**Palletizing robot arm with case gripper**

**Who and why**
- Customers: machine builders who fit a bought arm into their packing lines.
- Their users stack heavy cases by hand. They need a floor-standing four-axis arm that takes cases off a conveyor and stacks them on pallets.

**What it must do**
- Carry 90 kg of cases in its gripper.
- Reach from 1.1 to 2.2 m, waist axis to wrist axis.
- Set down cases with their undersides anywhere from 150 mm to 2.1 m above the floor.
- Swing through 270° and turn the case through 270°. Cases stay level throughout.
- Make 800 cycles an hour with a 90° swing at 1.8 m radius, two shifts a day.
- Leave no more than 20 mm between a case and its placed neighbour.

**What it meets**
- Cases: 250 to 270 mm wide, up to 550 long and 250 high, with smooth sides. Side friction must not be the only hold.
- Infeed: roller conveyor, rollers at 100 mm pitch.
- Tool joint: ISO 9409-1-125-6-M10, so that builders can fit their own gripper.
- Base joint: four M20 bolts on a 700 mm square, so that the arm can leave its stand.
- Supply: 380 V three-phase, 9 kW; air at 6 bar.

**Limits**
- Stand within 2.5 × 1.6 m, anchored to a concrete floor.
- No more than 1,500 kg with stand and gripper, for the users' fork trucks.
- Indoor packing hall with carton dust.
- Losing power or air must not drop the arm or the case.

**Making it**
- 120 a year.
- Our trade is steel fabrication and machining. The largest lathe swings 420 mm, and welding and fitting are done by hand.

## Design

**What 90 kg at arm's length asks**

I allow 60 kg for the gripper, so the tool joint carries 150 kg. A wrist of about 31 kg brings the load on the wrist pin to 181 × 9.81 = 1.78 kN. At 2.2 m that is 3.9 kN m about the waist, before the arm's own weight. Swinging adds an outward pull, and two shifts make weld fatigue matter more than static strength.

**Two short slides, not motors on the joints**

Motors on shoulder and elbow would need a reducer for that 3.9 kN m, and the arm would carry the elbow's drive. A column with a sliding beam is simpler, but a 2.2 m beam drawn in to 1.1 m sticks out 1.1 m behind. I choose a pantograph. One horizontal and one vertical slide sit in the turret, and the links magnify their travel.

With a magnification of 6, the wrist moves six times the reach slide's 250 mm and five times the lift slide's 460 mm. That gives 1,500 mm of reach and 2,300 mm of height. A magnification of 4 would need a 650 mm lift slide for the brief's 1.95 m. At 10 the lift force would be 9 × 1.78 = 16 kN, close to the drive's rating before the links are counted.

**Level without a fifth motor**

Two parallelograms carry the turret's level to the wrist. Their rods are 50 × 25 × 3 box tube on sealed spherical bearings. When the arm lies far out and low, the lower rod's lever shrinks to about 77 mm, and I estimate 15 kN in it. It is 1,200 between pins and buckles at about 55 kN. The upper rod is 1,440 long and buckles at about 38 kN, but its lever stays at about 110 mm or more: the same moment puts 15 × 77 / 110 = 10.5 kN in it. A failed rod would tip the load, so both keep more than the usual margin of 3; 40 × 20 × 2.5 tube would buckle at about 23 and 16 kN, which is only 1.5. The tubes are butt-welded to eyes of the same thickness and ground flush, as that leaves only 1.5 mm to the elbow plate.

**Box arms and a deep forearm**

Solid links would use up the mass limit. The front arm is 120 × 120 × 5 box, 1,200 between pins; the rear arm is 120 × 100 × 5, 1,440 between pins. The forearm is folded and welded from 4.8 mm S355 and is deepest just behind the elbow. Level, its weakest section (at the end of a slot in its back) sees 1.78 kN × 1.17 m over 121 cm³, or 17 MPa.

Sideways swinging is harder on the forked ends. There, packers taper into tongues along the cheeks, diaphragms keep the boxes square, and the weld toes are ground.

Each main pivot is a 40 mm 42CrMo4 pin with pairs of opposed taper roller bearings, sealed against carton dust.

**The two screws**

Both slides use a 5.5 kW servo, a 2:1 toothed belt and a 40 × 20 ball screw. Rated thrust is 35 N m × 2 × 0.85 × 2π / 0.02 m = 18.7 kN.

The lift screw holds 5 × 1.78 = 8.9 kN plus the links' share. The load pushes its carriage up, so I put the thrust bearing at the bottom and the screw works in tension. A ball screw runs back under load, so a broken belt would release the arm. A second brake on the screw's top holds 60 N m × 2π / 0.02 m = 18.8 kN.

The reach carriage bears 6 × 1.78 = 10.7 kN downward, on four roller blocks rated 48 kN each. Its screw works mainly against the outward pull of the swing. Crushable buffers of 40 kN each end both slides and are replaced after a crash.

**A waist with two bearings on one axis**

A 2.9 kW servo drives through a belt and a hollow cycloidal reducer, 122:1 in all. That gives 18.6 × 122 × 0.8 = 1.8 kN m rated. A crossed-roller ring takes the tilting moment, about 6 kN m with the arm.

Reducer and ring must not strain each other. The top plate's two bores are cut in one set-up, the hub centres on both, and a ground shim fills the measured gap. The hub is 410 across, which our lathe can swing. Eight M16 screws carry the torque by friction: 8 × 120 kN × 0.1 × 0.1 m = 9.6 kN m, against 5.8 in a brake stop.

**Wrist and gripper**

A 750 W servo on a 57:1 reducer gives 2.39 × 57 × 0.8 = 109 N m. Case and gripper have roughly 7 kg m², so a quarter turn in 1.5 s asks 7 × 2.8 rad/s² = 20 N m and easily keeps pace with the waist.

The gripper's frame and jaws are of aluminium, since their mass comes off the payload. The jaws are 550 long below their carriers, like the longest case, and close on cases from 224 to 299 mm wide. The far jaw closes to its end as a datum. The near one clamps with 2.26 kN; at a friction of 0.4 on two sides that holds 1.8 kN against 0.88 kN of cases. A full-speed swing at 2 m raises the 0.88 to 90 kg × √(9.81² + 11.9²) m/s² = 1.39 kN; what a brake stop adds is to be worked out before release.

As a second hold, five toes pass between the rollers and rise under one edge. They need room, so they stand behind the far jaw only. The near jaw stays thin: plate 9.5, rubber 3, opening 5.

**Cut, welded, then machined**

At 120 a year the large pieces are plate and tube, welded and then machined where bearings, rails and screws sit. Castings would need a pattern for each large piece. Cutting before welding leaves no accurate bores, so hubs and seats keep stock until afterwards. Hubs, pins and flanges are turned. The wrist base is milled from a block, since five of its faces take other pieces. The ABS housing is vacuum formed in two halves with draft. Motors, reducers, screws, guides, bearings and air parts are bought.

**Lines through a turning waist**

Nine lines rise through a tube that turns with the turret and shields them from the fast input shaft. Clamped untwisted at mid-range, they twist 165° over 980 mm, or 168° a metre, so the eight cables among them must be robot cable. Air, signal and power for the wrist go on in a conduit along the arm.

**Building and servicing**

The reducer goes into the pedestal before that is bolted to the stand; the waist motor and its belt follow. The bearing, shim and hub follow, and the bearing's screws are tightened last. The turret frame, slides, arms, wrist and gripper go on in that order, and the skins close it. The three belt motors slide in slots, with jack screws to tension the belts. A new waist belt passes over the harness once its plugs are pulled and its split lower clamp is opened.

**Check against the brief**

- *Payload, 90 kg:* forces are met on paper; fatigue misses its margin, and is to be tested once that is mended. The packers' toes see an estimated ±52 MPa against about ±60, a thin margin. A crack could drop the arm, which asks for a factor of 1.35: thicker cheeks and box walls must bring the toes to 60 / 1.35 = ±44 MPa. The gripper comes to an estimated 63 kg, so the tool joint carries 153 kg, 2% more than I reckoned with.
- *Reach:* met, 0.97 to 2.47 m.
- *Height:* met, 116 to 2,416 mm on the toes with the hooks raised, and 100 mm less with them down. In the nearest, lowest corner the gripper can hit the stand, so the controller bars it; whether that touches 1.1 m at some case angles is to be tested. It also slows the slides in the two farthest corners, where links would close before the buffers are spent.
- *Swing and turn:* met, 330° each. *Level:* met by the linkage, whose rods match their arms at 1,200 and 1,440 mm between pins.
- *800 cycles an hour:* to be tested. Two 1.5 s swings in a 4.5 s cycle need about 1.6 kN m on average, against 1.8. They leave only 1.5 s for gripping and releasing, so those moves must first be timed step by step. Life at two shifts a day isn't shown: it must be reckoned for the screws, guides and bearings.
- *Full-speed swings at full reach:* the reach drive needs an estimated 28 kN, above its rating but under its 37 kN peak. The wrist bearing would see 150 kg × 14.7 m/s² acting 0.40 to 0.45 m below it, or 0.9 to 1.0 kN m, against its 882 N m. So beyond 2 m the controller holds the waist to 120° a second instead of 140. The bearing then sees most at 2 m and full speed: 153 kg × 11.9 m/s² × 0.45 m = 0.82 kN m. That holds only if the waist's acceleration fades out before full speed, and the controller must shape it so: 90° in 1.5 s at a steady rate adds 5.6 m/s² sideways at 2 m, and the two together, 13.2 m/s², would give 153 kg × 13.2 m/s² × 0.45 m = 0.91 kN m. The limit is set anew once the gripper is weighed.
- *Gap, 20 mm:* 17.5 mm beside the near jaw, which leaves 2.5 for placing errors; the arm's play and bending must be added up to show that they fit. Missed at the toe side, which needs about 130 mm, so each layer is filled with that side toward its open edge. At a case's ends, where a neighbour may lie crosswise, the same 2.5 is left for cases from 515 to 550 long: jaws of 620 would stand 35 mm past each end of a 550 mm case, so below their carriers they are 550. They stand (550 − 515) / 2 = 17.5 mm past a 515 mm case, and with those errors miss the gap on shorter ones. Do shorter cases or the toe side spoil the builders' patterns?
- *Case sizes:* met, 224 to 299 mm wide, up to 550 long, and 410 high between raised toes and jaw rails.
- *Rollers:* to be tested. The 14 mm toes fit the pitch, but a tab 64 wide ends only 1 mm above their tops, so the jaws must close with the toes barely below the case. The tab must end higher or become narrower.
- *Second hold:* missed for a full pick. The toes lift 630 N, at one edge; they back up the jaws and can't replace them. The near edge needs toes too, so that each row bears 0.44 kN. They must swing out level from under the case and lie along the near jaw, as toes like the far ones would break the 20 mm gap; whether they fit its 17.5 mm is to be checked.
- *Tool and base joints:* met, with six M10 on a 125 mm circle round an 80 mm register, and four M20 on a 700 mm square.
- *Supply:* 380 V and 6 bar met; 9 kW to be tested. The motors' ratings add up to 14.7 kW, so they can't all run at rating together; the draw over a cycle must be worked out.
- *Stand:* met, 2.22 × 1.40 m. It has 16 holes for M20 anchors, whose pull on the concrete is still to be reckoned.
- *Mass:* the pieces add up to about 1,310 kg, and the specification says so. That is under 1,500; to be weighed.
- *Power or air loss:* missed for the case, to be tested for the arm. Every motor has a brake, and closed-centre valves shut the air in the jaw cylinders, but leakage decides how long they hold. The jaw and hook cylinders need spring-applied rod locks. Only 28 mm is free behind the jaw cylinders, too little for a lock, so the gripper's frame must grow; locks, frame and near toes all add to the 153 kg.
- *Dust:* to be tested. The pivots and the waist are sealed, but the housing's arm slot is open. It needs a cover, unless wipers on the screws and guides are shown to suffice.
- *Lathe:* met, at 410 mm. *Volume:* to be tested, as the hours of welding and fitting aren't worked out.

**Next**

The first two changes aren't in the model that follows; all three steps hold up its release.

1. Secure the case, then weigh the gripper.
2. Size the arms' ends for fatigue.
3. Ask the builders about shorter cases and the toe side.

design.py (build123d, millimetres) builds the pieces and their assembly, and ends with product, the parts list, where each made piece names the folder of its shop programs. Its other words: bodies: what moves as one, the first standing still; joins: how the copies of a body hold; joints: a tree, each at 0 in the pose drawn; stops: copies that meet at the end of a range; loops: pins that close a linkage; couples: gears, screws, belts and cables; cables: drawn only; order: each copy with the way it comes from, and how far; show: about six seconds of the product at work; stands: false if it is held, hung or bolted down; mounted: what a wall, door or bench holds; yearly: how many are made in a year; spec: the ratings, loads, sizes and flows of such a product; drives: what moves each axis; tools: tool points with their payload; unit: two parts of one bought reducer or screw; tolerances: datums, sizes and fits that matter, by piece. Part 1 of 6:

FILE: design.py
"""Four-axis palletizing robot: a waist, a pantograph arm on two ball-screw slides, a levelled wrist and a side-plate case gripper."""
import math
from functools import cache

from build123d import *


# ---- stock plate and threads
T2, T3, T5, T6, T8, T10, T13, T16, T19, T25, T32, T38 = 1.9, 3.04, 4.76, 6.35, 7.94, 9.53, 12.7, 15.88, 19.05, 25.4, 31.75, 38.1
PITCH = {4: 0.7, 5: 0.8, 6: 1.0, 8: 1.25, 10: 1.5, 12: 1.75, 16: 2.0, 20: 2.5}
CLEAR = {4: 4.5, 5: 5.5, 6: 6.6, 8: 9, 10: 11, 12: 13.5, 16: 17.5, 20: 22}
CAP_HEAD = {4: (7, 3), 5: (8.5, 4), 6: (10, 5), 8: (13, 6), 10: (16, 8), 12: (18, 10), 16: (24, 14)}  # ISO 4762: head, key
HEX_HEAD = {10: (16, 6.4), 20: (30, 12.5)}  # ISO 4017: flats, height
BUTTON_HEAD = {6: (10.5, 3.3, 4), 8: (14, 4.4, 5)}  # ISO 7380: head, height, key
SUNK_HEAD = 26.9  # ISO 10642 M12
EDGE_BREAK = 0.4  # open cut edges are chamfered by so much: those that are filed are drawn so, those that the router breaks are drawn square
LEAD_IN, VENT, COVER_HOLE, FIT, SNUG, TIGHT = 0.5, 6.5, 7.5, 0.02, 0.03, 0.04  # FIT: play of a spigot; SNUG and TIGHT: interference of press fits
SEAT, SEAT_R, SHIM, SHIM_SHEET = 2, 10, 2, 2.28  # depth and corner radius of the seats that are milled after welding; a shim, and the sheet that it is ground from to suit

# ---- stand
STAND, STAND_H, TUBE, TUBE_WALL, TUBE_R = 850, 450, 100, 5, 8
RUNNER_L, RUNNER_H, RUNNER_WALL, OUTRIGGER_L, OUTRIGGER_BEVEL = 2200, 80, 4, 235, 45  # an outrigger's length on its middle line; its end is undercut
BRACE, BRACE_WALL, BRACE_RISE, BRACE_ANGLE = 60, 3, 270, 50
FLOOR_PLATE, ANCHOR_PITCH, LEG_PAD = (100, 200), 155, 150  # anchor holes
LEG_AT, SPAN = (STAND - TUBE) / 2, STAND - 2 * TUBE
RUNNER_TOP = T13 + RUNNER_H
LEG_L = STAND_H - RUNNER_TOP
BRACE_L = (BRACE_RISE - BRACE / 2 / math.cos(math.radians(BRACE_ANGLE))) / math.sin(math.radians(BRACE_ANGLE))

# ---- pedestal
FOOT, FOOT_CORNER, FOOT_BOLTS, FOOT_WINDOW, FOOT_LEDGE = 800, 30, 700, 560, 178
HAND_HOLE, HAND_HOLE_X = (100, 220), -262  # under the plugs
PEDESTAL, PEDESTAL_CUT, PEDESTAL_TOP = 660, 95, 1155
POST, POST_WALL, POST_R = (120, 60), 6, 10
SKIN_BEND, SKIN_GAP, SKIN_SCREW_AT, SKIN_EDGE, SKIN_TAB = 3, 1, 20, 30, (40, 50)
CONDUIT_HOLE, CONDUIT_Z, SUPPLY_CONDUIT, AIR_HOSE, HOSE_AT = 76, 592, 42, 12, (-28, -5)
FLOOR_COVER, FLOOR_SCREWS, FLOOR_SLOT = 620, (300, 590), (160, 8)
FOOT_Z = STAND_H + T19
POST_Z, TOP_Z = FOOT_Z + T25, PEDESTAL_TOP - T25
POST_L = TOP_Z - POST_Z
CORNER_AT = (PEDESTAL - PEDESTAL_CUT) / math.sqrt(2)
SKIN_ROWS = (SKIN_EDGE, POST_L / 2, POST_L - SKIN_EDGE)
SOCKET_X, SOCKET_BRACKET, SOCKET_FEET, COUPLING_Y = -172, (230, 145, 36), (24, 150), -75
POWER_PLUG, SIGNAL_PLUG = (0, 70, 55.6, 58, 69, 100), (85, 44.5, 34.9, 36, 41, 70)  # MIL round connectors, shells 40 and 24: y, flange, screw pitch, body, coupling nut, length
PLUG_THREAD, CLAMP_X, CLAMP_BRACKET, CLAMP_LIP = (12, 26), 40, (120, 160), 8  # where a socket's inner thread begins and ends; the lower harness clamp's place, its upright and its flanges
AIR_PITCH, AIR_OFFSET, AIR_DROP, AIR_STANDOFF = 68, -8, 45, 42

# ---- waist
WAIST_ANGLE, WAIST_RANGE = -11, (-285, 45)
SLEW_OD, SLEW_MID, SLEW_ID, SLEW_H, SLEW_INNER_H, SLEW_OUTER_PCD, SLEW_INNER_PCD, SLEW_BOLTS = 570, 440, 350, 45, 70, 530, 380, 12
NIPPLE_ANGLE, SLEW_PLAY = 204, 0.2  # the bearing's play in its register, which lets it settle on the reducer's axis
RV_FLANGE, RV_FLANGE_T, RV_PILOT, RV_PCD, RV_OUT, RV_OUT_PCD, RV_IN, RV_BORE, RV_BOLTS, RV_RATIO = 347, 25, 284, 316, 250, 200, 110, 80, 8, 34.86
RV_BELOW, RV_NOSE, RV_TOP, RV_SEAT = 45, 95, 70, (352, 1.4)  # the case's and the input shaft's ends below the flange's seat, the output's face above it; that seat in the top plate
HUB_OD, HUB_RECESS, HUB_FLOOR, HUB_DROP, HARNESS_HOLE = 410, 330, 18, 20, 90
HUB_LIP, HUB_SCREW = (280, 8), 16  # the lip that centres the hub on the reducer's output
CENTRE_TUBE, TUBE_SEAT, TUBE_COLLAR, HUB_SHIM_BORE = (75, 68, 200), 76, (81, 3), 150  # outside, bore and length
DOWEL, DOWEL_L, SHEAR_DOWEL, SHEAR_DOWEL_L, DIAMOND = 12, 30, 20, 40, (8, 12)  # DIAMOND: half the diagonals of a diamond pin's relief
STOP_PIN, STOP_PIN_L, STOP_PIN_TOP, STOP_ANGLE, WAIST_BUFFER = 56, 100, 11, 45, (40, 20, 8, 10)  # behind the ring; buffer: diameter, length, stud and its length
STOP_BAR, STOP_SEAT, STOP_SEAT_R, STOP_SCREW_IN, STOP_BAR_SINK = (162, 40, 45), (60, 120, 90), 360, 20, (18, 11)
WAIST_PLATE, WAIST_SLOTS = (206, 326), (160, 290)
SLEW_Z, RV_Z = PEDESTAL_TOP - SEAT, TOP_Z + RV_SEAT[1]
HUB_Z, DECK_Z = SLEW_Z + SLEW_INNER_H, 1272
STOP_HALF_GAP = (360 - WAIST_RANGE[1] + WAIST_RANGE[0]) / 2
STOP_PIN_R = (STOP_PIN / 2 + STOP_BAR[1] / 2 + WAIST_BUFFER[1]) / math.sin(math.radians(STOP_HALF_GAP))
STOP_PIN_ANGLE = STOP_ANGLE - STOP_HALF_GAP - WAIST_RANGE[1] - WAIST_ANGLE
STOP_BAR_END = STOP_SEAT_R + STOP_SEAT[0] / 2
WAIST_BUFFER_IN = STOP_BAR_END - STOP_PIN_R * math.cos(math.radians(STOP_HALF_GAP))
DECK_TOP = DECK_Z + T19

# ---- servo motors, belts, ball screws and rails
MOTOR, MOTOR_PILOT, MOTOR_PCD, MOTOR_FLANGE, MOTOR_SHAFT, MOTOR_SHAFT_L, MOTOR_KEY = 180, 114.3, 200, 18, 35, 79, 10
MOTOR_L, SLIDE_MOTOR_L, MOTOR_CAP, MOTOR_CAP_L = 208, 260, 110, 62
MOTOR_SHOULDER, SHAFT_THREAD = (45, 4), 25  # the shaft's shoulder: diameter, and how far it stands from the mounting face; depth of the M12 in the shaft's end
PULLEY_HUB, PULLEY_CAP, CAP_RECESS = 50, 46, (36, 1)  # a motor pulley's hub reaches to that shoulder; its cap is recessed, so that it bears on the pulley and not on the shaft
MOTOR_PLATE, MOTOR_SLOTS, PLATE_NOTCH, MOTOR_POST, POST_THREAD = (268, 180), (222, 150), (166, 59), 25, 22
SLACK, TAKE_UP, JACK, JACK_L = 14, 3, 6, 25  # a motor slides in so far that its belt clears the pulleys' flanges, and its jack screws draw it out again
BELT_PITCH, BELT_W, BELT_LAND, BELT_BACK, BELT_TOOTH, PULLEY_W, PULLEY_FLANGE = 8, 36, 0.7, 1.6, 2.4, 42, 2  # 8M
WAIST_BELT, REACH_BELT, LIFT_BELT = (24, 84, 112), (24, 48, 80), (24, 48, 100)  # teeth: motor pulley, driven pulley, belt
SCREW_D, SCREW_LEAD, REACH_Y, LIFT_Y, LIFT_MOTOR_Y, JOURNAL, DRIVE_END, TAIL_END, TAIL_END_L, SCREW_KEY = 40, 20, 143, 150, 143, 30, 25, 20, 20, 8  # the reach screw lies on the near side, the lift screw on the far one
NUT_D, NUT_BODY, NUT_FLANGE, NUT_FLANGE_T, NUT_FLATS, NUT_PCD, NUT_ANGLES = 63, 85, 93, 15, 70, 78, (0, 45, 135, 180, 225, 315)
FLOATING, FLOATING_T, FLOATING_PILOT, FLOATING_PCD = 68, 11, 57, 70  # FF 20 unit
THRUST, THRUST_T, THRUST_PCD, THRUST_HOLE, LOCK_NUT = 100, 38, 80, 62, 16  # ZKLF 30100, at each screw's drive end
BRAKE, BRAKE_L, BRAKE_PCD, BRAKE_SINK, BRAKE_SHAFT, BRAKE_KEY = 120, 42, 106, 10, 19, (6, 28, 3.5)  # on the lift screw's top; key to DIN 6885: width, length, depth in the shaft
BUFFER, LONG_BUFFER = (44, 40, 10, 10), (44, 60, 10, 10)  # crash buffers: diameter, length, stud and its length; the long ones stand where the load drives a slide on
OVERRUN, LONG_OVERRUN = BUFFER[1] / 2 + 2, LONG_BUFFER[1] / 2 + 2  # the room that screws, nuts and rails leave past those ends of a slide
STOP_BLOCK, STOP_AXIS = (56, 28, 50, 50), 28  # across at the buffer and at the back, along the buffer, and out from the wall
STOP_SCREWS, STOP_DOWEL = [(-15, 14), (15, 14)], (0, -8)
SWITCH_L, SWITCH_GAP, SWITCH_TAB, SWITCH_OUT = 55, 2, (30, 70), 53  # the switches look across the travel, so that no overrun meets them
RAILS = {  # width, height, hole pitch, screw, counterbore and its depth; block height, gap, width, length, hole pitch along and across, thread and its depth
    30: (28, 26, 80, 8, 14, 12, 45, 6, 60, 97.4, 40, 40, 8, 10),
    "30 roller": (28, 28, 40, 8, 14, 12, 45, 6, 60, 131.8, 60, 40, 8, 10),
    25: (23, 22, 60, 6, 11, 9, 40, 5.5, 48, 104.6, 50, 35, 6, 8),
    15: (15, 15, 60, 4, 7.5, 5.3, 28, 4.3, 34, 61.4, 26, 26, 4, 6)}
ROLLER, BLOCK_H, BLOCK_W = "30 roller", RAILS[30][6], RAILS[30][8]
DRIVE_L = THRUST_T + LOCK_NUT + 2 + PULLEY_W  # from a screw's shoulder to the far face of its pulley

# ---- pantograph: A, D and F stay in line
FRONT_L, FOREARM_L, TAIL_L, SCALE = 1200, 1440, 288, 6
REAR_L = FRONT_L * SCALE / (SCALE - 1)
A_X, D_Z, F_X, F_Z = 280, 1775, -1685, 1647
REACH_RANGE, LIFT_RANGE = (-144, 106), (-290, 170)  # forward and up; near and low at once, the controller keeps the gripper off the stand
CRANK_G, CRANK_G_ANGLE, CRANK_H, CRANK_H_ANGLE = 208, 131, 182, 21
D_X, A_Z = A_X + (F_X - A_X) / SCALE, D_Z + (D_Z - F_Z) / (SCALE - 1)

# ---- pivots: pin 40, taper roller bearings 32008, seals 50 x 68 x 8
PIN, PIN_HEAD, PIN_HEAD_T, CAP_T, PIN_THREAD, PIN_SHORT = 40, 54, 5, 8, 26, 3
FORK, PIVOT_GAP, PIVOT_HUB, PIVOT_BORE, PIVOT_SHOULDER, SHORT_HUB_L, LINK_HUB_L, HUB_RING = 140, 2, 90, 68, 60, 66, 124, 57
BEARING_T, CUP_W, SEAL_W, CONE_DEPTH, SPACER_OD, SLEEVE_PLAY = 19, 14.5, 8, 9, 50, 0.5
SLEEVE_OD, CAGE_ROOM = 46, 4  # the largest abutment on a cone's small face, and the room that its cage needs behind the cup
BOSS, BOSS_T, COVER_T, COVER_RECESS, COVER_PCD, COVER_SCREWS = 100, 10, 13, (58, 10), 79, 6
LONG_HUB_L, SPACER_L, SEAT_DEPTH = FORK - 2 * PIVOT_GAP, CONE_DEPTH + PIVOT_GAP, CONE_DEPTH + BEARING_T
CHEEK_OUT = FORK / 2 + T16
BOSS_OUT, LUG_IN = CHEEK_OUT + BOSS_T, LINK_HUB_L / 2 + SHORT_HUB_L + 3 * PIVOT_GAP
ELBOW_OUT, LUG_OUT = CHEEK_OUT + SHORT_HUB_L + 2 * PIVOT_GAP, LUG_IN + T16

# ---- arms
ARM_DEPTH, ARM_WALL, FRONT_W, REAR_W = 120, 5, 120, 100
FRONT_TUBE, REAR_TUBE, LAP, PACKER_L = (255, 945), (590, 1255), 70, 95  # the boxes' ends, from the foot pins
FRONT_TONGUE, REAR_TONGUE, TONGUE_TIP, TONGUE_R = 80, 40, 24, 10  # how far the packers run on inside the forks; the width and corner radius of their tips
DIAPHRAGM_AT, DIAPHRAGM_PLAY = 85, 0.6  # inside a box, from each end; it stands on one wall when it is welded
FOREARM_W, FOREARM_R, PEAK, PEAK_BEND = 130, 55, (1540, 152), 10
FOREARM_SLOTS, FOREARM_SLOT_W, FOREARM_CLIP = ((195, 325), (490, 715), (870, 1170)), 50, 790
LINK_NECK, LINK_AT = 70, 38  # short link
ROD_W, ROD_TUBE, ROD_WALL = 120, (50, 25), 3  # ROD_W: the rods' plane, on the near side
EYE, EYE_T, EYE_NECK, EYE_NECK_W, EYE_SHOULDER, CLIP_GROOVE = 70, 25, 70, 50, (38, 2), (44.5, 1.85)  # an eye's neck is flush with its rod's tube
ROD_BEARING, ROD_BALL = (25, 42, 16), (35.5, 20)  # GE 25 UK-2RS: bore, outside and the outer ring's width; the ball and its width
SLEEVE_COLLAR, COLLAR_SINK, SLEEVE_HOLE, ROD_CAP, CRANK_END = 32, 3, 12.5, 33, 32
ROD_SEAT = LUG_IN - ROD_W  # from the face that a rod's sleeve stands on to the rod's middle
CRANK_BOSS, CONDUIT_POST, CONDUIT_POST_AT, POST_CLIP_ANGLE, CONDUIT = 70, (16, 68), (64, -50), -54, 34  # the conduit has a bore of 29
CRANK_BOSS_T, COLLAR_T = ROD_W - ROD_SEAT - CHEEK_OUT, ROD_SEAT - EYE_T / 2 + COLLAR_SINK

# ---- harness: each line's diameter and its place in the hollow waist
HARNESS = {"reach power": (15, (-19, -6)), "reach encoder": (8, (-4, -22)), "reach switch": (5, (-3, 5)), "lift power": (15, (-17, 16)), "lift encoder": (8, (-1, 26)), "lift switch": (5, (18, -17)),
           "air": (AIR_HOSE, (23, -2)), "wrist signal": (10, (14, 13)), "wrist power": (9, (7, -6))}
ARM_LINES, BUNDLE = {"air": (5.3, 0), "wrist signal": (6.3, 145), "wrist power": (6.8, 239)}, 23  # these go on in the conduit: radius and angle in their bundle, and its diameter
SLACK_LOOP = [(CLAMP_X + CLAMP_LIP, 0, 585), (150, 40, 600), (180, 140, 665), (90, 170, 760), (15, 70, 855), (0, 0, 1010)]  # from the lower clamp to the centre tube's mouth
EARTH_AT, TOOTHED_T = (-245, 130), 0.8

# ---- turret frame and carriages
WALL_Y, WALL_FOOT, WALL_FRONT, DECK_FRONT, DECK_REAR, BELT_HOLE, DECK_CLAMP_PCD = 250, 12, -259, -232, 413, (184, 156, 8), 200  # the hole under the lift screw: length, width, and how far back
WALL_LOW, WALL_HIGH, WALL_KNEE, WALL_WINDOW, WALL_CORNERS, PIN_ACCESS = 1786, 2196, (120, 205, 2100), (-185, 155, 1325, 1585), (20, 58), 64
WALL_NOSE = [(-305, WALL_LOW), (-354, 1726), (-354, 1600), (WALL_FRONT, 1500)]
BULKHEAD_X, BULKHEAD_PEAK, BULKHEAD_WINDOW = -202, (94, 70, 60), (5, 225, 25, 35)  # its rear face; its height over the screw, and the slope's ends on the near and far side; the window's sides, sill and lintel
BULKHEAD_NOTCH, BULKHEAD_R, WELD_BEVEL = (175, 40), 40, 35  # the height of the notch's floor, and the width of the post beside it; the corners of notch and window; the groove's angle at the near bed
BULKHEAD_CLAMP_HOLES = [(-230, 315), (-228, 42), (22, 60), (60, 335)]  # they hold it on the mill
REAR_TOP, REAR_NOTCH, REAR_WINDOW = 2050, (270, 1600), (400, 1430, 1540)
SHELF_FRONT, SHELF_Y, SHELF_TOP, SHELF_NOTCH, THRUST_SINK = 215, 50, 1419, (68, 47), 3
BED_W, REACH_RAIL_L, REACH_RAIL_Y, REACH_SCREW_Z, REACH_BLOCKS, REACH_SWITCH_X, REACH_STOP_Z = 50, 590, 215, 1582, (-102, 51), -185, 1750
LIFT_RAIL_L, LIFT_RAIL_X, RAIL_SEAT_W, LIFT_BLOCKS, LIFT_SWITCH_Z, LIFT_STOP_X = 800, 340, 40, (-34, 122), 1500, 274
STRIKER, SADDLE_STRIKER, SADDLE_STRIKER_AT = (60, 37, 22), (32, 95, 64), -46
SADDLE, SADDLE_DROP, SADDLE_SINK, LUG_R, LUG_FOOT = (246, 490), 64, 10, 45, 95  # SADDLE_SINK: the depth of the blocks' seats
NUT_HOUSING = (80, 88, 52)  # width, length, and depth under the screw
SADDLE_NOTCH, LUG_CLIP_AT, LUG_CLIP_ANGLE, BUNDLE_NOTCH, BUNDLE_AT, CLIP_TAB, CLIP_TAB_Y = (48, 112), (106, -26), 110, (24, 30), (44, -167), (24, 42), -78
YOKE_FOOT, YOKE_ABOVE, YOKE_TOP, YOKE_FRONT, YOKE_NECK, YOKE_BACK, YOKE_NOTCH, YOKE_EAR, WEB_AT = 66, 62, 155, -40, 29, 92, (184, 32), (75, 25), 20  # an ear's height at the notch, and its width at the top
SHOE, SHOE_T, SHOE_RIB = (-56, 104), 30, (14, -46)  # the rib's front and foot
END_BRACKET, END_BEND, END_ROOT, END_HEAD, END_SCREWS = (60, 71, 42), 12, 48, 84, (42, 24)  # leg, neck and nose lengths; widths; screws' height and pitch
BRAKE_LEG, BRAKE_LEG_SCREWS, BRAKE_BEND = 44, 32, 10  # the brake's bracket: its leg, the screws' height on that, and its bend
SADDLE_Z, SADDLE_MID, WALL_OUT = D_Z - SADDLE_DROP - T32, sum(REACH_BLOCKS) / 2, WALL_Y + T16
BED_TOP, REACH_RAIL_X, LIFT_RAIL_Z = SADDLE_Z + SADDLE_SINK - BLOCK_H, WALL_NOSE[1][0] + REACH_RAIL_L / 2, WALL_HIGH - LIFT_RAIL_L / 2
YOKE_OUT = WALL_Y + 2 * SEAT - BLOCK_H
YOKE_Y, YOKE_BELOW = YOKE_OUT - T19, A_Z + LIFT_RANGE[0] - SHELF_TOP - BUFFER[1]
BULKHEAD_SINK = DRIVE_L - MOTOR_SHAFT_L  # of the reach screw's bearing, which puts the two pulleys in line
THRUST_X, THRUST_Z, LIFT_END = BULKHEAD_X - T38 + BULKHEAD_SINK, SHELF_TOP - T19 + THRUST_SINK, WALL_HIGH - BRAKE_LEG
NUT_X = BULKHEAD_X + 1 + LONG_OVERRUN + REACH_RANGE[1] + NUT_HOUSING[1]  # the seat of the reach nut's flange, as drawn
REACH_END = NUT_X + NUT_FLANGE_T + 10 - REACH_RANGE[0] + OVERRUN
STOP_REACH, LONG_STOP_REACH = (buffer[1] + STOP_BLOCK[2] / 2 for buffer in (BUFFER, LONG_BUFFER))  # from a buffer's face to the middle of its block
FRONT_STOP = (D_X + SADDLE_STRIKER_AT - REACH_RANGE[1] - SADDLE_STRIKER[0] / 2 - LONG_STOP_REACH, REACH_STOP_Z, 0)  # x, height, and the angle that it faces
REAR_STOP = (D_X + SADDLE_STRIKER_AT - REACH_RANGE[0] + SADDLE_STRIKER[0] / 2 + STOP_REACH, REACH_STOP_Z, 180)
UPPER_STOP, LOWER_STOP = (LIFT_STOP_X, A_Z + LIFT_RANGE[1] + YOKE_ABOVE + LONG_STOP_REACH, -90), (LIFT_STOP_X, SHELF_TOP - STOP_BLOCK[2] / 2, 90)

# ---- housing
HOUSING = [(-362, 1728), (-362, 1445), (-268, 1265), (420, 1265), (490, 1460), (423, 2207), (30, 2207)]  # outline of the side face
HOUSING_Y, HOUSING_WALL, HOUSING_R, HOUSING_DRAFT, SEAM = 280, 3.2, 18, 3, 1.5
SLOT_Y, SLOT_NOSE, ROD_SLOT_Y, ROD_SLOT_NOSE = 122, 1698, 185, 1737
SLOT_REAR, ROD_SLOT_REAR, WAIST_OPENING, WAIST_OPENING_REAR = 1710, 2050, 218, 375
COVER_BRACKET, COVER_BEND, COVER_SCREW_IN, COVER_FIXINGS = (24, 55, 40), 9, 26, ((2, 24), (3, 90), (4, 480), (5, 38))  # side of the outline and distance along it

# ---- wrist
WRIST_X, WRIST_ANGLE, WRIST_RANGE = -150, 15, (-180, 150)  # the range is the controller's
WRIST_R, WRIST_TOP_R, WRIST_BASE, WRIST_BASE_Z, CHEEK_SCREWS, CHEEK_SCREW_PITCH, CHEEK_SCREW_Z = 55, 38, (156, 50), -55, 4, 33, -21
CHEEK_DOWEL, CHEEK_DOWEL_L, CHEEK_DOWEL_AT = 8, 28, (124, 14)  # their pitch, and height on the base
SMALL_MOTOR, SMALL_PILOT, SMALL_PCD, SMALL_FLANGE, SMALL_L, SMALL_SHAFT, SMALL_SHAFT_L = 80, 70, 90, 8, 160, 19, 40
SMALL_RV, SMALL_RV_L, SMALL_RV_PCD, SMALL_RV_ANGLES, SMALL_RV_OUT, SMALL_RV_OUT_PCD, SMALL_RV_H, SMALL_RATIO = 164, 45, 140, (15, 50, 130, 165, 195, 230, 310, 345), 110, 60, 67, 57
FLANGE, FLANGE_T, FLANGE_PCD, FLANGE_REGISTER, FLANGE_RECESS, FLANGE_SPIGOT, FLANGE_DOWEL = 160, 28, 125, 80, 15, 4, 10  # ISO 9409-1-125-6-M10
CENTRING_RING = (62, 74, 10, 6)  # bore; diameter and length of the end pressed into the gripper; length in the flange
BOX, BOX_BRACKET, BOX_AT, BOX_SCREWS, BRACKET_SCREWS, GLAND_AT = (76, 96, 62), (100, 46, 112), 70, (56, 76), 60, -14
FLANGE_Z = WRIST_BASE_Z - SMALL_RV_H - FLANGE_T

# ---- gripper
BAR, BAR_SLOT, BAR_CORE, BAR_HOLLOW = (40, 80), (8.2, 4.3, 20, 7, 12.6), 6.8, (24, 12)  # 40-series, slot 8
FRAME, ADAPTER_W, ADAPTER_SCREWS, JAW_RAIL_L = (420, 590), 230, 160, 606
CABLE_BAR, CABLE_BAR_PITCH = (340, 25, 15), 100
JAW_Y, JAW_L, JAW_H, JAW_STROKE, JAW_BLOCK_Y, FAR_JAW_IN = 190, 620, 353, 75, 250, 25
JAW_WINDOW, JAW_WINDOW_X, JAW_WINDOW_Z, TONGUE, TONGUE_ROOT = (143, 196), 148.5, -204, 35, (-150, 0)
TONGUE_ROOT_R, TONGUE_FILLET = 10, 20  # the tongue's lower corners, which lie inside the jaw, and its blends into the top edge
GRIP_STRIP, GRIP_STRIP_X, GRIP_L = (50, 248, 3), (-247, -51, 51, 247), 550  # GRIP_L: the jaws' length below their carriers, that of the longest case
CARRIER, CARRIER_BEND, CARRIER_SCREWS, GUSSET, GUSSET_X = (95, 111), 12, ((-280, -105, 105, 280), (-34, -98)), (86, 92), 158
SHORT_FLANGE = 440  # the far carrier's
CYLINDERS = {80: (94, 128, 25, 20, 1.5, 40, 46, 45, 72, 10), 40: (54, 105, 16, 12, 1.25, 24, 30, 35, 38, 6)}  # ISO 15552: square, length, rod, its thread, pitch and length, stand-out, boss, screw pitch and size
JAW_BORE, CYLINDER_X, CYLINDER_Z, CYLINDER_MOUNT, MOUNT_SCREWS = 80, -113, -72, (100, 48), 28
COUPLER, COUPLER_AT, ROD_WASHER = (45, 78, 42, 30), 12, (21, 37, 3)  # floating coupler: diameter, length, stud, flats; from the rod's shoulder to it
HOOK_RAIL_X, HOOK_RAIL_L, HOOK_RAIL_Z, HOOK_BLOCK_Z, HOOK_STROKE, HOOK_CYLINDER_Y = 57, 240, -375, -455, 100, 263
HOOK_PLATE, HOOK_BAR, HOOK_PITCH, HOOK_W, HOOK_TOE, HOOK_BEND, FEELER = (170, 35, 107), (514, 32), 100, 14, 60, 7, (64, 22)
HOOK_DROP, FEELER_DROP = 42, 36
VALVES, VALVES_X, VALVE_SCREWS, REGULATOR_AT = (64, 120, 46), -170, 104, (180, -45)
BAR_X, BAR_Z, CROSS_Y = (FRAME[0] - BAR[0]) / 2, -T19 - BAR[1] / 2, (FRAME[1] - BAR[0]) / 2
CARRIER_Z = -T19 - BAR[1] - RAILS[25][6]
JAW_TOP = CARRIER_Z - 5  # behind the carrier's bend, low enough for the tongue's blend to pass under a guide block
COUPLER_Y = JAW_Y - ROD_WASHER[2] - COUPLER[1]
CYLINDER_Y = COUPLER_Y - COUPLER_AT - CYLINDERS[JAW_BORE][6] - JAW_STROKE
HOOK_Y = JAW_Y + T10 + RAILS[15][6]
HOOK_LUG_Z = CARRIER_Z - T8 - CYLINDERS[40][1] - CYLINDERS[40][6] - 2 * HOOK_STROKE

X, Y, Z = Vector(1, 0, 0), Vector(0, 1, 0), Vector(0, 0, 1)
UP = (Align.CENTER, Align.CENTER, Align.MIN)
DOWN = (Align.CENTER, Align.CENTER, Align.MAX)


# ======== geometry that several pieces share
def polar(radius, angle):
    return Vector(radius * math.cos(math.radians(angle)), radius * math.sin(math.radians(angle)))


def heading(v):
    return math.degrees(math.atan2(v.Y, v.X))


def circle_of(pcd, count, start=0):
    return [polar(pcd / 2, start + 360 * k / count) for k in range(count)]


def corners(dx, dy, centre=(0, 0)):
    return [Vector(centre[0] + i * dx / 2, centre[1] + j * dy / 2) for i in (-1, 1) for j in (-1, 1)]


def row(pitch, count):
    return [(k - (count - 1) / 2) * pitch for k in range(count)]


def at(origin, up=Z, along=None):
    """A place whose z axis is up, and whose x axis is along."""
    return Location(Plane(origin, x_dir=along or (Y if abs(Vector(up).X) > 0.9 else X), z_dir=up))


def belt_layout(teeth):
    """Pitch radii, centre distance and the runs' slant of a belt drive."""
    r1, r2 = (n * BELT_PITCH / math.tau for n in teeth[:2])
    centres = teeth[2] * BELT_PITCH / 4
    for _ in range(20):
        slant = math.asin((r2 - r1) / centres)
        centres = (teeth[2] * BELT_PITCH - math.pi * (r1 + r2) - 2 * slant * (r2 - r1)) / (2 * math.cos(slant))
    return r1, r2, centres, slant


def belt_teeth(teeth):
    """For each tooth: its point on the pitch line and the way outward; the motor pulley is at the origin, the other on +x."""
    r1, r2, centres, slant = belt_layout(teeth)
    run, normal, far, out = centres * math.cos(slant), 90 + math.degrees(slant), Vector(centres, 0), []
    wrap = r2 * (math.pi + 2 * slant)
    for s in (k * BELT_PITCH for k in range(teeth[2])):
        if s < run:
            out.append((polar(r1, normal) + polar(s, normal - 90), normal))
        elif s < run + wrap:
            out.append((far + polar(r2, a := normal - math.degrees((s - run) / r2)), a))
        elif s < 2 * run + wrap:
            out.append((far + polar(r2, -normal) + polar(s - run - wrap, -normal - 90), -normal))
        else:
            out.append((polar(r1, a := -normal - math.degrees((s - 2 * run - wrap) / r1)), a))
    return out


def pulley_turns(teeth):
    """The angles at which a groove of each pulley takes a tooth of the belt."""
    loop = belt_teeth(teeth)
    return min(loop, key=lambda t: t[0].X)[1], max(loop, key=lambda t: t[0].X)[1]


def rail_holes(size, length):
    pitch = RAILS[size][2]
    return row(pitch, int((length - 20) // pitch) + 1)


def block_holes(size, centre=(0, 0)):
    return corners(*RAILS[size][10:12], centre)


def round_hull(*circles):
    """The outline drawn tight round circles (x, y, radius), given anticlockwise."""
    spans = []
    for (x1, y1, r1), (x2, y2, r2) in zip(circles, circles[1:] + circles[:1]):
        gap = Vector(x2 - x1, y2 - y1)
        normal = heading(gap) - math.degrees(math.acos((r1 - r2) / gap.length))
        spans.append((Vector(x1, y1) + polar(r1, normal), Vector(x2, y2) + polar(r2, normal)))
    with BuildSketch() as outline:
        with BuildLine():
            for (a, b), (c, _) in zip(spans, spans[1:] + spans[:1]):
                Line(a, b)
                TangentArc(b, c, tangent=b - a)
        make_face()
    return outline.sketch


def box_section(w, h, wall, r):
    with BuildSketch() as section:
        RectangleRounded(w, h, r)
        RectangleRounded(w - 2 * wall, h - 2 * wall, max(r - wall, 1), mode=Mode.SUBTRACT)
    return section.sketch


def bent_section(points, t, radius):
    """A sheet's section: points run along one face, the sheet lies on their left, radius is inside each bend."""
    points = [Vector(*p) for p in points]
    lefts = [Z.cross((b - a).normalized()) for a, b in zip(points, points[1:])]
    others = [p + (m + n) * (t / (1 + m.dot(n))) for p, m, n in zip(points, lefts[:1] + lefts, lefts + lefts[-1:])]
    with BuildSketch() as section:
        Polygon(*points, *others[::-1], align=None)
        for k in range(1, len(points) - 1):
            inner, outer = (others[k], points[k]) if lefts[k - 1].cross(lefts[k]).Z > 0 else (points[k], others[k])
            fillet(section.vertices().sort_by_distance(inner)[0], radius)
            fillet(section.vertices().sort_by_distance(outer)[0], radius + t)
    return section.sketch


def file_bends(piece):
    """Breaks the cut edges that run round a piece's bends, which lie along x."""
    chamfer(piece.faces().filter_by(Axis.X).edges().filter_by(GeomType.CIRCLE), EDGE_BREAK)


@cache
def turned(*points):
    """A solid of revolution about z from its half section (radius, z)."""
    with BuildPart() as solid:
        with BuildSketch(Plane.XZ):
            Polygon(*points, align=None)
        revolve(axis=Axis.Z)
    return solid.part


def blind_thread(d, depth):
    """What a blind tapped hole takes away below z = 0: the thread, and the core hole three pitches further."""
    core, floor = round(d - PITCH[d] + 0.01, 1) / 2, depth + 3 * PITCH[d]
    return turned((0, 0), (0, -floor - 0.6 * core), (core, -floor), (core, -depth), (d / 2, -depth), (d / 2, 0))


def dowel_hole(d, depth):
    """A blind hole below z = 0, reamed for a pressed dowel."""
    r = (d - SNUG) / 2
    return turned((0, 0), (0, -depth - 0.6 * r), (r, -depth), (r, 0))


def ring(od, bore, length, edge=LEAD_IN):
    """A turned ring on z = 0 with its four edges broken."""
    a, b = bore / 2, od / 2
    return turned((a + edge, 0), (b - edge, 0), (b, edge), (b, length - edge), (b - edge, length), (a + edge, length), (a, length - edge), (a, edge))


def holes(points, d):
    """Through holes along z."""
    with Locations(*points):
        Hole(d / 2)


def bore(points, d, t):
    """Fitting bores through a plate t thick, with a lead-in on top."""
    with Locations(*points):
        add(turned((0, 0), (d / 2, 0), (d / 2, t - LEAD_IN), (d / 2 + LEAD_IN, t), (0, t)), mode=Mode.SUBTRACT)


def milled(x0, x1, y0, y1, z, depth):
    """What the mill takes out of the face at z; the corners are the cutter's."""
    with BuildPart() as room:
        with BuildSketch(Plane.XY.offset(z)):
            with Locations((x0, y0)):
                RectangleRounded(x1 - x0, y1 - y0, SEAT_R, align=Align.MIN)
        extrude(amount=-depth)
    return room.part


def thrust_seat(depth):
    """The register of a ball screw's thrust bearing, below z = 0."""
    return turned((0, -depth), (THRUST / 2, -depth), (THRUST / 2, -LEAD_IN), (THRUST / 2 + LEAD_IN, 0), (0, 0))


def collar_seats(points, z, up=Z):
    """A rod's sleeve stands in each, so that its place is the bore's and not its screw's."""
    with Locations(*[at(Vector(p) + Z * z, up) for p in points]):
        add(turned((0, -COLLAR_SINK), (SLEEVE_COLLAR / 2, -COLLAR_SINK), (SLEEVE_COLLAR / 2, -LEAD_IN), (SLEEVE_COLLAR / 2 + LEAD_IN, 0), (0, 0)), mode=Mode.SUBTRACT)


def threads(points, d, z, depth, pitch=None):
    """Tapped holes of a bought unit, from the face at z."""
    return [{"male": False, "d": d, "pitch": pitch or PITCH[d], "from": [p.X, p.Y, z], "to": [p.X, p.Y, z + depth]} for p in points]


def stud(d, pitch, start, end):
    return [{"male": True, "d": d, "pitch": pitch, "from": list(start), "to": list(end)}]


# the pivots in the arm's plane (x, height), and the links' directions
A, D, F = Vector(A_X, A_Z), Vector(D_X, D_Z), Vector(F_X, F_Z)
ARM_ANGLE = heading(F - D) % 360 - math.degrees(math.acos((FRONT_L ** 2 + (F - D).length ** 2 - FOREARM_L ** 2) / (2 * FRONT_L * (F - D).length)))
E, C, B = D + polar(FRONT_L, ARM_ANGLE), A + polar(REAR_L, ARM_ANGLE), A + polar(REAR_L / SCALE, ARM_ANGLE)
FOREARM_ANGLE = heading(E - F)
G, H = polar(CRANK_G, CRANK_G_ANGLE), polar(CRANK_H, CRANK_H_ANGLE)
WAIST_MOTOR_X = belt_layout(WAIST_BELT)[2]
REACH_MOTOR_Z, LIFT_SLANT = REACH_SCREW_Z - belt_layout(REACH_BELT)[2], math.degrees(math.asin((LIFT_Y - LIFT_MOTOR_Y) / belt_layout(LIFT_BELT)[2]))
WAIST_MOTOR_Z = RV_Z - RV_NOSE + PULLEY_W - MOTOR_SHAFT_L
LIFT_MOTOR_Z = THRUST_Z - DRIVE_L + MOTOR_SHAFT_L
WAIST_POST_L, LIFT_POST_L = TOP_Z - WAIST_MOTOR_Z - T13, LIFT_MOTOR_Z - T13 - DECK_TOP
SLEW_OUTER_HOLES, SLEW_INNER_HOLES = circle_of(SLEW_OUTER_PCD, SLEW_BOLTS, 15), circle_of(SLEW_INNER_PCD, SLEW_BOLTS, 15)
RV_HOLES, RV_OUT_HOLES, DOWEL_HOLES = circle_of(RV_PCD, RV_BOLTS, 22.5), circle_of(RV_OUT_PCD, RV_BOLTS), circle_of(SLEW_INNER_PCD, 2)
HUB_DOWEL, DECK_CLAMP_HOLES = polar(RV_OUT_PCD / 2, 180 / RV_BOLTS), circle_of(DECK_CLAMP_PCD, 4)
MOTOR_HOLES, FLOATING_HOLES = circle_of(MOTOR_PCD, 4, 45), circle_of(FLOATING_PCD, 4, 45)
THRUST_HOLES, BRAKE_HOLES, FLOOR_HOLES = circle_of(THRUST_PCD, 8, 22.5), circle_of(BRAKE_PCD, 3), corners(*FLOOR_SCREWS)
PLATE_SCREWS, WAIST_PLATE_SCREWS = (corners(*slots, ((SLACK - TAKE_UP) / 2, 0)) for slots in (MOTOR_SLOTS, WAIST_SLOTS))  # about the motor, x toward the driven pulley
BULKHEAD_BORE, BULKHEAD_SCREWS = Vector(REACH_Y, REACH_SCREW_Z - DECK_Z), [Vector(p.Y + REACH_Y, p.X + REACH_MOTOR_Z - DECK_Z) for p in PLATE_SCREWS]
SOCKET_HOLES = [p for y, _, pitch, *_ in (POWER_PLUG, SIGNAL_PLUG) for p in corners(pitch, pitch, (y, 0))]
NUT_HOLES = [polar(NUT_PCD / 2, a) for a in NUT_ANGLES]
SMALL_HOLES, SMALL_RV_HOLES = circle_of(SMALL_PCD, 4, 45), [polar(SMALL_RV_PCD / 2, a) for a in SMALL_RV_ANGLES]
SMALL_OUT_HOLES, FLANGE_HOLES, FLANGE_PIN = circle_of(SMALL_RV_OUT_PCD, 8), circle_of(FLANGE_PCD, 6, 30), polar(FLANGE_PCD / 2, 0)
SADDLE_HOLES = [p for x in REACH_BLOCKS for y in row(2 * REACH_RAIL_Y, 2) for p in block_holes(ROLLER, (x, y))]
YOKE_HOLES = [p for z in LIFT_BLOCKS for p in block_holes(30, (LIFT_RAIL_X - A_X, z))]
CHEEK_HOLES = [Vector(WRIST_X + x, CHEEK_SCREW_Z) for x in row(CHEEK_SCREW_PITCH, CHEEK_SCREWS)]
CHEEK_DOWELS = [Vector(WRIST_X + x, WRIST_BASE_Z + CHEEK_DOWEL_AT[1]) for x in row(CHEEK_DOWEL_AT[0], 2)]
JAW_BLOCK_HOLES = [p for x in (-BAR_X, BAR_X) for p in corners(RAILS[25][11], RAILS[25][10], (x, JAW_BLOCK_Y))]
HOOK_BLOCK_HOLES = [p for x in (-HOOK_RAIL_X, HOOK_RAIL_X) for p in corners(RAILS[15][10], RAILS[15][10], (x, 0))]
HOOK_RAIL_HOLES = [Vector(x, HOOK_RAIL_Z + z) for x in (-HOOK_RAIL_X, HOOK_RAIL_X) for z in rail_holes(15, HOOK_RAIL_L)]
JAW_HOLES = [Vector(x, CARRIER_Z + z) for x in CARRIER_SCREWS[0] for z in CARRIER_SCREWS[1]]
MOUNT_HOLES = [Vector(CYLINDER_X + x, CYLINDER_Y + T25 / 2) * s for s in (1, -1) for x in row(MOUNT_SCREWS, 2)]
CABLE_BAR_HOLES = [Vector(x, 0) for x in row(CABLE_BAR_PITCH, 4)]
BACK_SLOPE = math.degrees(math.atan2(PEAK[1] - FOREARM_R, PEAK[0]))

# milled seats: x from and to, y from and to, the face and the depth. Rails and blocks of the far side lie against a shoulder, and the near ones follow
RAIL_SHOULDER, RUN_OUT = LIFT_RAIL_X + RAILS[30][0] / 2, SEAT_R + 2
WALL_SEAT = (RAIL_SHOULDER - RAIL_SEAT_W, RAIL_SHOULDER, WALL_HIGH - LIFT_RAIL_L - SEAT_R - DECK_Z, WALL_HIGH + RUN_OUT - DECK_Z, T16, SEAT)
FAR_YOKE_SEAT, NEAR_YOKE_SEAT = ((LIFT_RAIL_X - A_X - BLOCK_W / 2 - 2, LIFT_RAIL_X - A_X + BLOCK_W / 2 + play, -YOKE_FOOT - RUN_OUT, YOKE_TOP + RUN_OUT, T19, depth) for play, depth in ((0, SEAT), (1, SEAT + SHIM)))
SADDLE_SEATS = [(SADDLE_MID - SADDLE[0] / 2 - RUN_OUT, SADDLE_MID + SADDLE[0] / 2 + RUN_OUT, *sorted((s * (REACH_RAIL_Y - BLOCK_W / 2 - play), s * (SADDLE[1] / 2 + RUN_OUT))), SADDLE_SINK, SADDLE_SINK) for s, play in ((1, 0), (-1, 1))]
BAR_SEAT = (-STOP_SEAT[0] / 2 - RUN_OUT, STOP_SEAT[0] / 2 + RUN_OUT, -STOP_BAR[1] / 2 - 0.1, STOP_BAR[1] / 2 + 0.1, STOP_SEAT[2], STOP_BAR[2])
SLEW_SEAT, DECK_SEAT = (SLEW_OD + SLEW_PLAY, SLEW_MID - 4), (HUB_OD + 2, HUB_RECESS - 10)


# ======== stand
def box_tube(h, wall, length, vent=False):
    """A length of the stand's tube along x; a vent in its underside where both ends get closed."""
    with BuildPart() as tube:
        extrude(Plane.YZ * box_section(TUBE, h, wall, TUBE_R), amount=length / 2, both=True)
        chamfer(tube.faces().filter_by(Axis.X).edges(), EDGE_BREAK)
        if vent:
            Cylinder(VENT / 2, h, align=DOWN, mode=Mode.SUBTRACT)
    return tube.part


def make_runner():
    return box_tube(RUNNER_H, RUNNER_WALL, RUNNER_L)


def make_cross_rail():
    return box_tube(RUNNER_H, RUNNER_WALL, SPAN, vent=True)


OUTRIGGER_END = Pos(OUTRIGGER_L, 0) * Rot(0, 90 + OUTRIGGER_BEVEL, 0)


def make_outrigger():
    """Origin on the end that lies against the runner."""
    with BuildPart() as tube:
        extrude(Plane.YZ * box_section(TUBE, RUNNER_H, RUNNER_WALL, TUBE_R), amount=OUTRIGGER_L + RUNNER_H)
        split(bisect_by=Plane(OUTRIGGER_END), keep=Keep.BOTTOM)
        with Locations((OUTRIGGER_L / 4, 0)):
            Cylinder(VENT / 2, RUNNER_H, align=DOWN, mode=Mode.SUBTRACT)
    return tube.part


def make_outrigger_cap():
    with BuildPart() as cap:
        with BuildSketch():
            RectangleRounded(round((RUNNER_H - RUNNER_WALL) / math.cos(math.radians(OUTRIGGER_BEVEL))), TUBE - RUNNER_WALL, TUBE_R)
        extrude(amount=T3)
    return cap.part


def make_leg():
    return box_tube(TUBE, TUBE_WALL, LEG_L)


def make_top_rail():
    return box_tube(TUBE, RUNNER_WALL, SPAN, vent=True)


def make_brace():
    with BuildPart() as brace:
        extrude(Plane.YZ * box_section(BRACE, BRACE, BRACE_WALL, TUBE_R), amount=BRACE_L, both=True)
        for side, inward in ((-1, BRACE_ANGLE), (1, BRACE_ANGLE + 90)):
            split(bisect_by=Plane((side * BRACE_L / 2, 0, 0), z_dir=polar(1, inward)))
        with Locations(at((0, 0, 0), Y)):
            Cylinder(VENT / 2, BRACE, align=DOWN, mode=Mode.SUBTRACT)
    return brace.part


def make_floor_plate():
    with BuildPart() as plate:
        with BuildSketch():
            RectangleRounded(*FLOOR_PLATE, 5)
        extrude(amount=T13)
        holes([(0, y) for y in row(ANCHOR_PITCH, 2)], CLEAR[20])
    return plate.part


def make_leg_pad():
    with BuildPart() as pad:
        with BuildSketch():
            RectangleRounded(LEG_PAD, LEG_PAD, 5)
        extrude(amount=T13)
    return pad.part


def make_stand_seat():
    with BuildPart() as seat:
        with BuildSketch():
            RectangleRounded(STAND, STAND, 5)
            RectangleRounded(SPAN, SPAN, 20, mode=Mode.SUBTRACT)
        extrude(amount=T19)
        holes(corners(FOOT_BOLTS, FOOT_BOLTS), 20)
    return seat.part


# ======== pedestal
def make_foot_plate():
    with BuildPart() as plate:
        with BuildSketch():
            RectangleRounded(FOOT, FOOT, FOOT_CORNER)
        extrude(amount=T25)
        with BuildSketch() as window:
            Rectangle(FOOT_WINDOW, FOOT_WINDOW)
            chamfer(window.vertices(), FOOT_WINDOW - (CORNER_AT - POST[1] - 15) * math.sqrt(2))
            split(bisect_by=Plane.YZ.offset(-FOOT_LEDGE))
            fillet(window.vertices(), 20)
            with Locations((HAND_HOLE_X, 0)):
                RectangleRounded(*HAND_HOLE, 20)
        extrude(amount=T25, mode=Mode.SUBTRACT)
        holes(corners(FOOT_BOLTS, FOOT_BOLTS), CLEAR[20])
        holes([(SOCKET_X - SOCKET_FEET[0], y) for y in row(SOCKET_FEET[1], 2)] + FLOOR_HOLES, 6)
        holes([EARTH_AT], 8)
    return plate.part


def make_floor_cover():
    """Shuts the foot plate's window under the belt, and leaves the hand hole open; the waist motor's air comes through its slots."""
    with BuildPart() as cover:
        with BuildSketch():
            RectangleRounded(FLOOR_COVER, FLOOR_COVER, 20)
            with GridLocations(FLOOR_SLOT[0] + 30, 40, 2, 7):
                SlotOverall(*FLOOR_SLOT, mode=Mode.SUBTRACT)
            with Locations((HAND_HOLE_X + HAND_HOLE[0] / 2 + 3, 0)):
                RectangleRounded(2 * HAND_HOLE[0], HAND_HOLE[1] + 6, 20, align=(Align.MAX, Align.CENTER), mode=Mode.SUBTRACT)
        extrude(amount=T2)
        holes(FLOOR_HOLES, COVER_HOLE)
    return cover.part


def make_top_plate():
    """The slewing bearing's register and the reducer's bore are cut in one set-up, so that both turn about one axis."""
    with BuildPart() as plate:
        with BuildSketch() as outline:
            Rectangle(PEDESTAL, PEDESTAL)
            chamfer(outline.vertices(), PEDESTAL_CUT)
        extrude(amount=T25)
        with BuildSketch(Plane.XY.offset(T25)):
            Circle(SLEW_SEAT[0] / 2)
            Circle(SLEW_SEAT[1] / 2, mode=Mode.SUBTRACT)
        extrude(amount=-SEAT, mode=Mode.SUBTRACT)
        Cylinder(RV_SEAT[0] / 2, RV_SEAT[1], align=UP, mode=Mode.SUBTRACT)
        bore([(0, 0)], RV_PILOT, T25)
        holes(SLEW_OUTER_HOLES + RV_HOLES, 12)
    return plate.part

def make_post():
    with BuildPart() as post:
        extrude(box_section(*POST, POST_WALL, POST_R), amount=POST_L)
        with Locations(*[at((x, 0, z), Y) for x in (-SKIN_SCREW_AT, SKIN_SCREW_AT) for z in SKIN_ROWS]):
            Cylinder(3, POST[1], align=UP, mode=Mode.SUBTRACT)
        with Locations(at((0, 0, POST_L / 2), Y)):
            Cylinder(VENT / 2, POST[1], align=DOWN, mode=Mode.SUBTRACT)
    return post.part


def make_skin_tab():
    with BuildPart() as tab:
        Box(*SKIN_TAB, T10, align=(Align.CENTER, Align.MIN, Align.MIN))
        holes([(0, SKIN_EDGE)], 6)
    return tab.part


def make_skin(entry=False):
    """One side of the pedestal with half of both cut corners; it faces +y."""
    face, half = PEDESTAL / 2, PEDESTAL / 2 - PEDESTAL_CUT
    wing = polar(PEDESTAL_CUT / math.sqrt(2) - SKIN_GAP, -45)
    with BuildPart() as skin:
        section = bent_section([(half + wing.X, face + wing.Y), (half, face), (-half, face), (-half - wing.X, face + wing.Y)], T2, SKIN_BEND)
        extrude(Pos(0, 0, SKIN_GAP) * section, amount=POST_L - 2 * SKIN_GAP, dir=Z)
        places = [at((0, face, z), Y) for z in SKIN_ROWS[::2]]
        places += [Rot(0, 0, 45 * side) * at((side * SKIN_SCREW_AT, CORNER_AT, z), Y) for side in (-1, 1) for z in SKIN_ROWS]
        with Locations(*places):
            Cylinder(COVER_HOLE / 2, 4 * T2, mode=Mode.SUBTRACT)
        if entry:
            with Locations(at((0, face, CONDUIT_Z - POST_Z), Y)):
                Cylinder(CONDUIT_HOLE / 2, 4 * T2, mode=Mode.SUBTRACT)
    return skin.part


def make_entry_skin():
    return make_skin(entry=True)


def make_socket_bracket():
    width, height, foot = SOCKET_BRACKET
    with BuildPart() as bracket:
        extrude(Plane.XZ * bent_section([(-foot, 0), (0, 0), (0, height)], T5, T5), amount=width / 2, both=True)
        holes([(-SOCKET_FEET[0], y) for y in row(SOCKET_FEET[1], 2)], CLEAR[6])
        with BuildSketch(Plane.YZ.shift_origin((0, 0, CONDUIT_Z - POST_Z - T6))):
            for y, d in ((POWER_PLUG[0], POWER_PLUG[3] + 1), (SIGNAL_PLUG[0], SIGNAL_PLUG[3] + 1), (COUPLING_Y, 21)):
                with Locations((y, 0)):
                    Circle(d / 2)
            with Locations(*SOCKET_HOLES):
                Circle(2)
        extrude(amount=-T5, mode=Mode.SUBTRACT)
    return bracket.part


def make_clamp_bracket():
    """Holds the harness's standing end, so that neither twist nor pull reaches the plugs. Its foot lies under the socket bracket, and its origin is T6 below that one's."""
    (width, _, foot), (neck, height), reach = SOCKET_BRACKET, CLAMP_BRACKET, CLAMP_X - SOCKET_X
    half = [(-foot, width / 2), (0, width / 2), (reach / 3, neck / 2), (reach, neck / 2)]
    with BuildPart() as bracket:
        extrude(Plane.XZ * bent_section([(-foot, 0), (reach, 0), (reach, height)], T6, COVER_BEND), amount=width / 2, both=True)
        with BuildSketch():
            Polygon(*[(x, -y) for x, y in half], *half[::-1], align=None)
        extrude(amount=height, mode=Mode.INTERSECT)
        holes([(-SOCKET_FEET[0], y) for y in row(SOCKET_FEET[1], 2)], CLEAR[6])
        with Locations(at((reach, 0, SLACK_LOOP[0][2] - POST_Z), X)):
            Cylinder(HARNESS_HOLE / 2, T6, align=DOWN, mode=Mode.SUBTRACT)
    return bracket.part


# ======== waist
def make_waist_hub():
    """Origin on the face that lies on the slewing bearing's inner ring. Its pilot for that ring and its register for the reducer are turned in one set-up, and put the two on one axis.
    Eight M16 12.9 at 120 kN each hold 9.6 kN m even at a friction of 0.1, against 5.8 in a brake stop; a diamond pin keeps the waist's zero."""
    top, floor, pilot, inside, e = DECK_Z + SEAT - HUB_Z, HUB_FLOOR - HUB_DROP, SLEW_ID / 2 - FIT, TUBE_SEAT / 2, 1
    register, lip, low = RV_OUT / 2, HUB_LIP[0] / 2, -HUB_DROP - HUB_LIP[1]
    with BuildPart() as hub:
        add(turned((inside + e, -HUB_DROP), (register, -HUB_DROP), (register, low + e), (register + e, low), (lip - e, low), (lip, low + e), (lip, -HUB_DROP),
                   (pilot - e, -HUB_DROP), (pilot, e - HUB_DROP), (pilot, 0), (HUB_OD / 2 - e, 0), (HUB_OD / 2, e), (HUB_OD / 2, top - e), (HUB_OD / 2 - e, top),
                   (HUB_RECESS / 2 + e, top), (HUB_RECESS / 2, top - e), (HUB_RECESS / 2, floor + 12), (HUB_RECESS / 2 - 12, floor), (inside + e, floor), (inside, floor - e), (inside, e - HUB_DROP)))
        holes(SLEW_INNER_HOLES, CLEAR[12])
        holes(RV_OUT_HOLES, CLEAR[HUB_SCREW])
        holes(DOWEL_HOLES, DOWEL - SNUG)
        holes([HUB_DOWEL], SHEAR_DOWEL - SNUG)
    return hub.part


def make_hub_shim():
    """Ground to the gap that is measured between hub and reducer, so that the hub's screws strain neither bearing; it is fitted clean and dry."""
    with BuildPart() as shim:
        add(make_washer(HUB_SHIM_BORE, RV_OUT - 4, SHIM))
        holes(RV_OUT_HOLES, CLEAR[HUB_SCREW])
        holes([HUB_DOWEL], SHEAR_DOWEL + 1)
    return shim.part


def make_centre_tube():
    """Turns with the turret, and keeps the harness off the reducer's fast input shaft. Origin under its collar."""
    (outside, inside, length), (collar, top), mouth = CENTRE_TUBE, TUBE_COLLAR, 2
    r, hole, tight = outside / 2, inside / 2, TUBE_SEAT / 2 + TIGHT
    return turned((hole + mouth, -length), (r - LEAD_IN, -length), (r, LEAD_IN - length), (r, -HUB_FLOOR - 2), (tight, -HUB_FLOOR), (tight, 0), (collar / 2, 0), (collar / 2, top),
                  (hole + mouth, top), (hole, top - 2 * mouth), (hole, 2 * mouth - length))
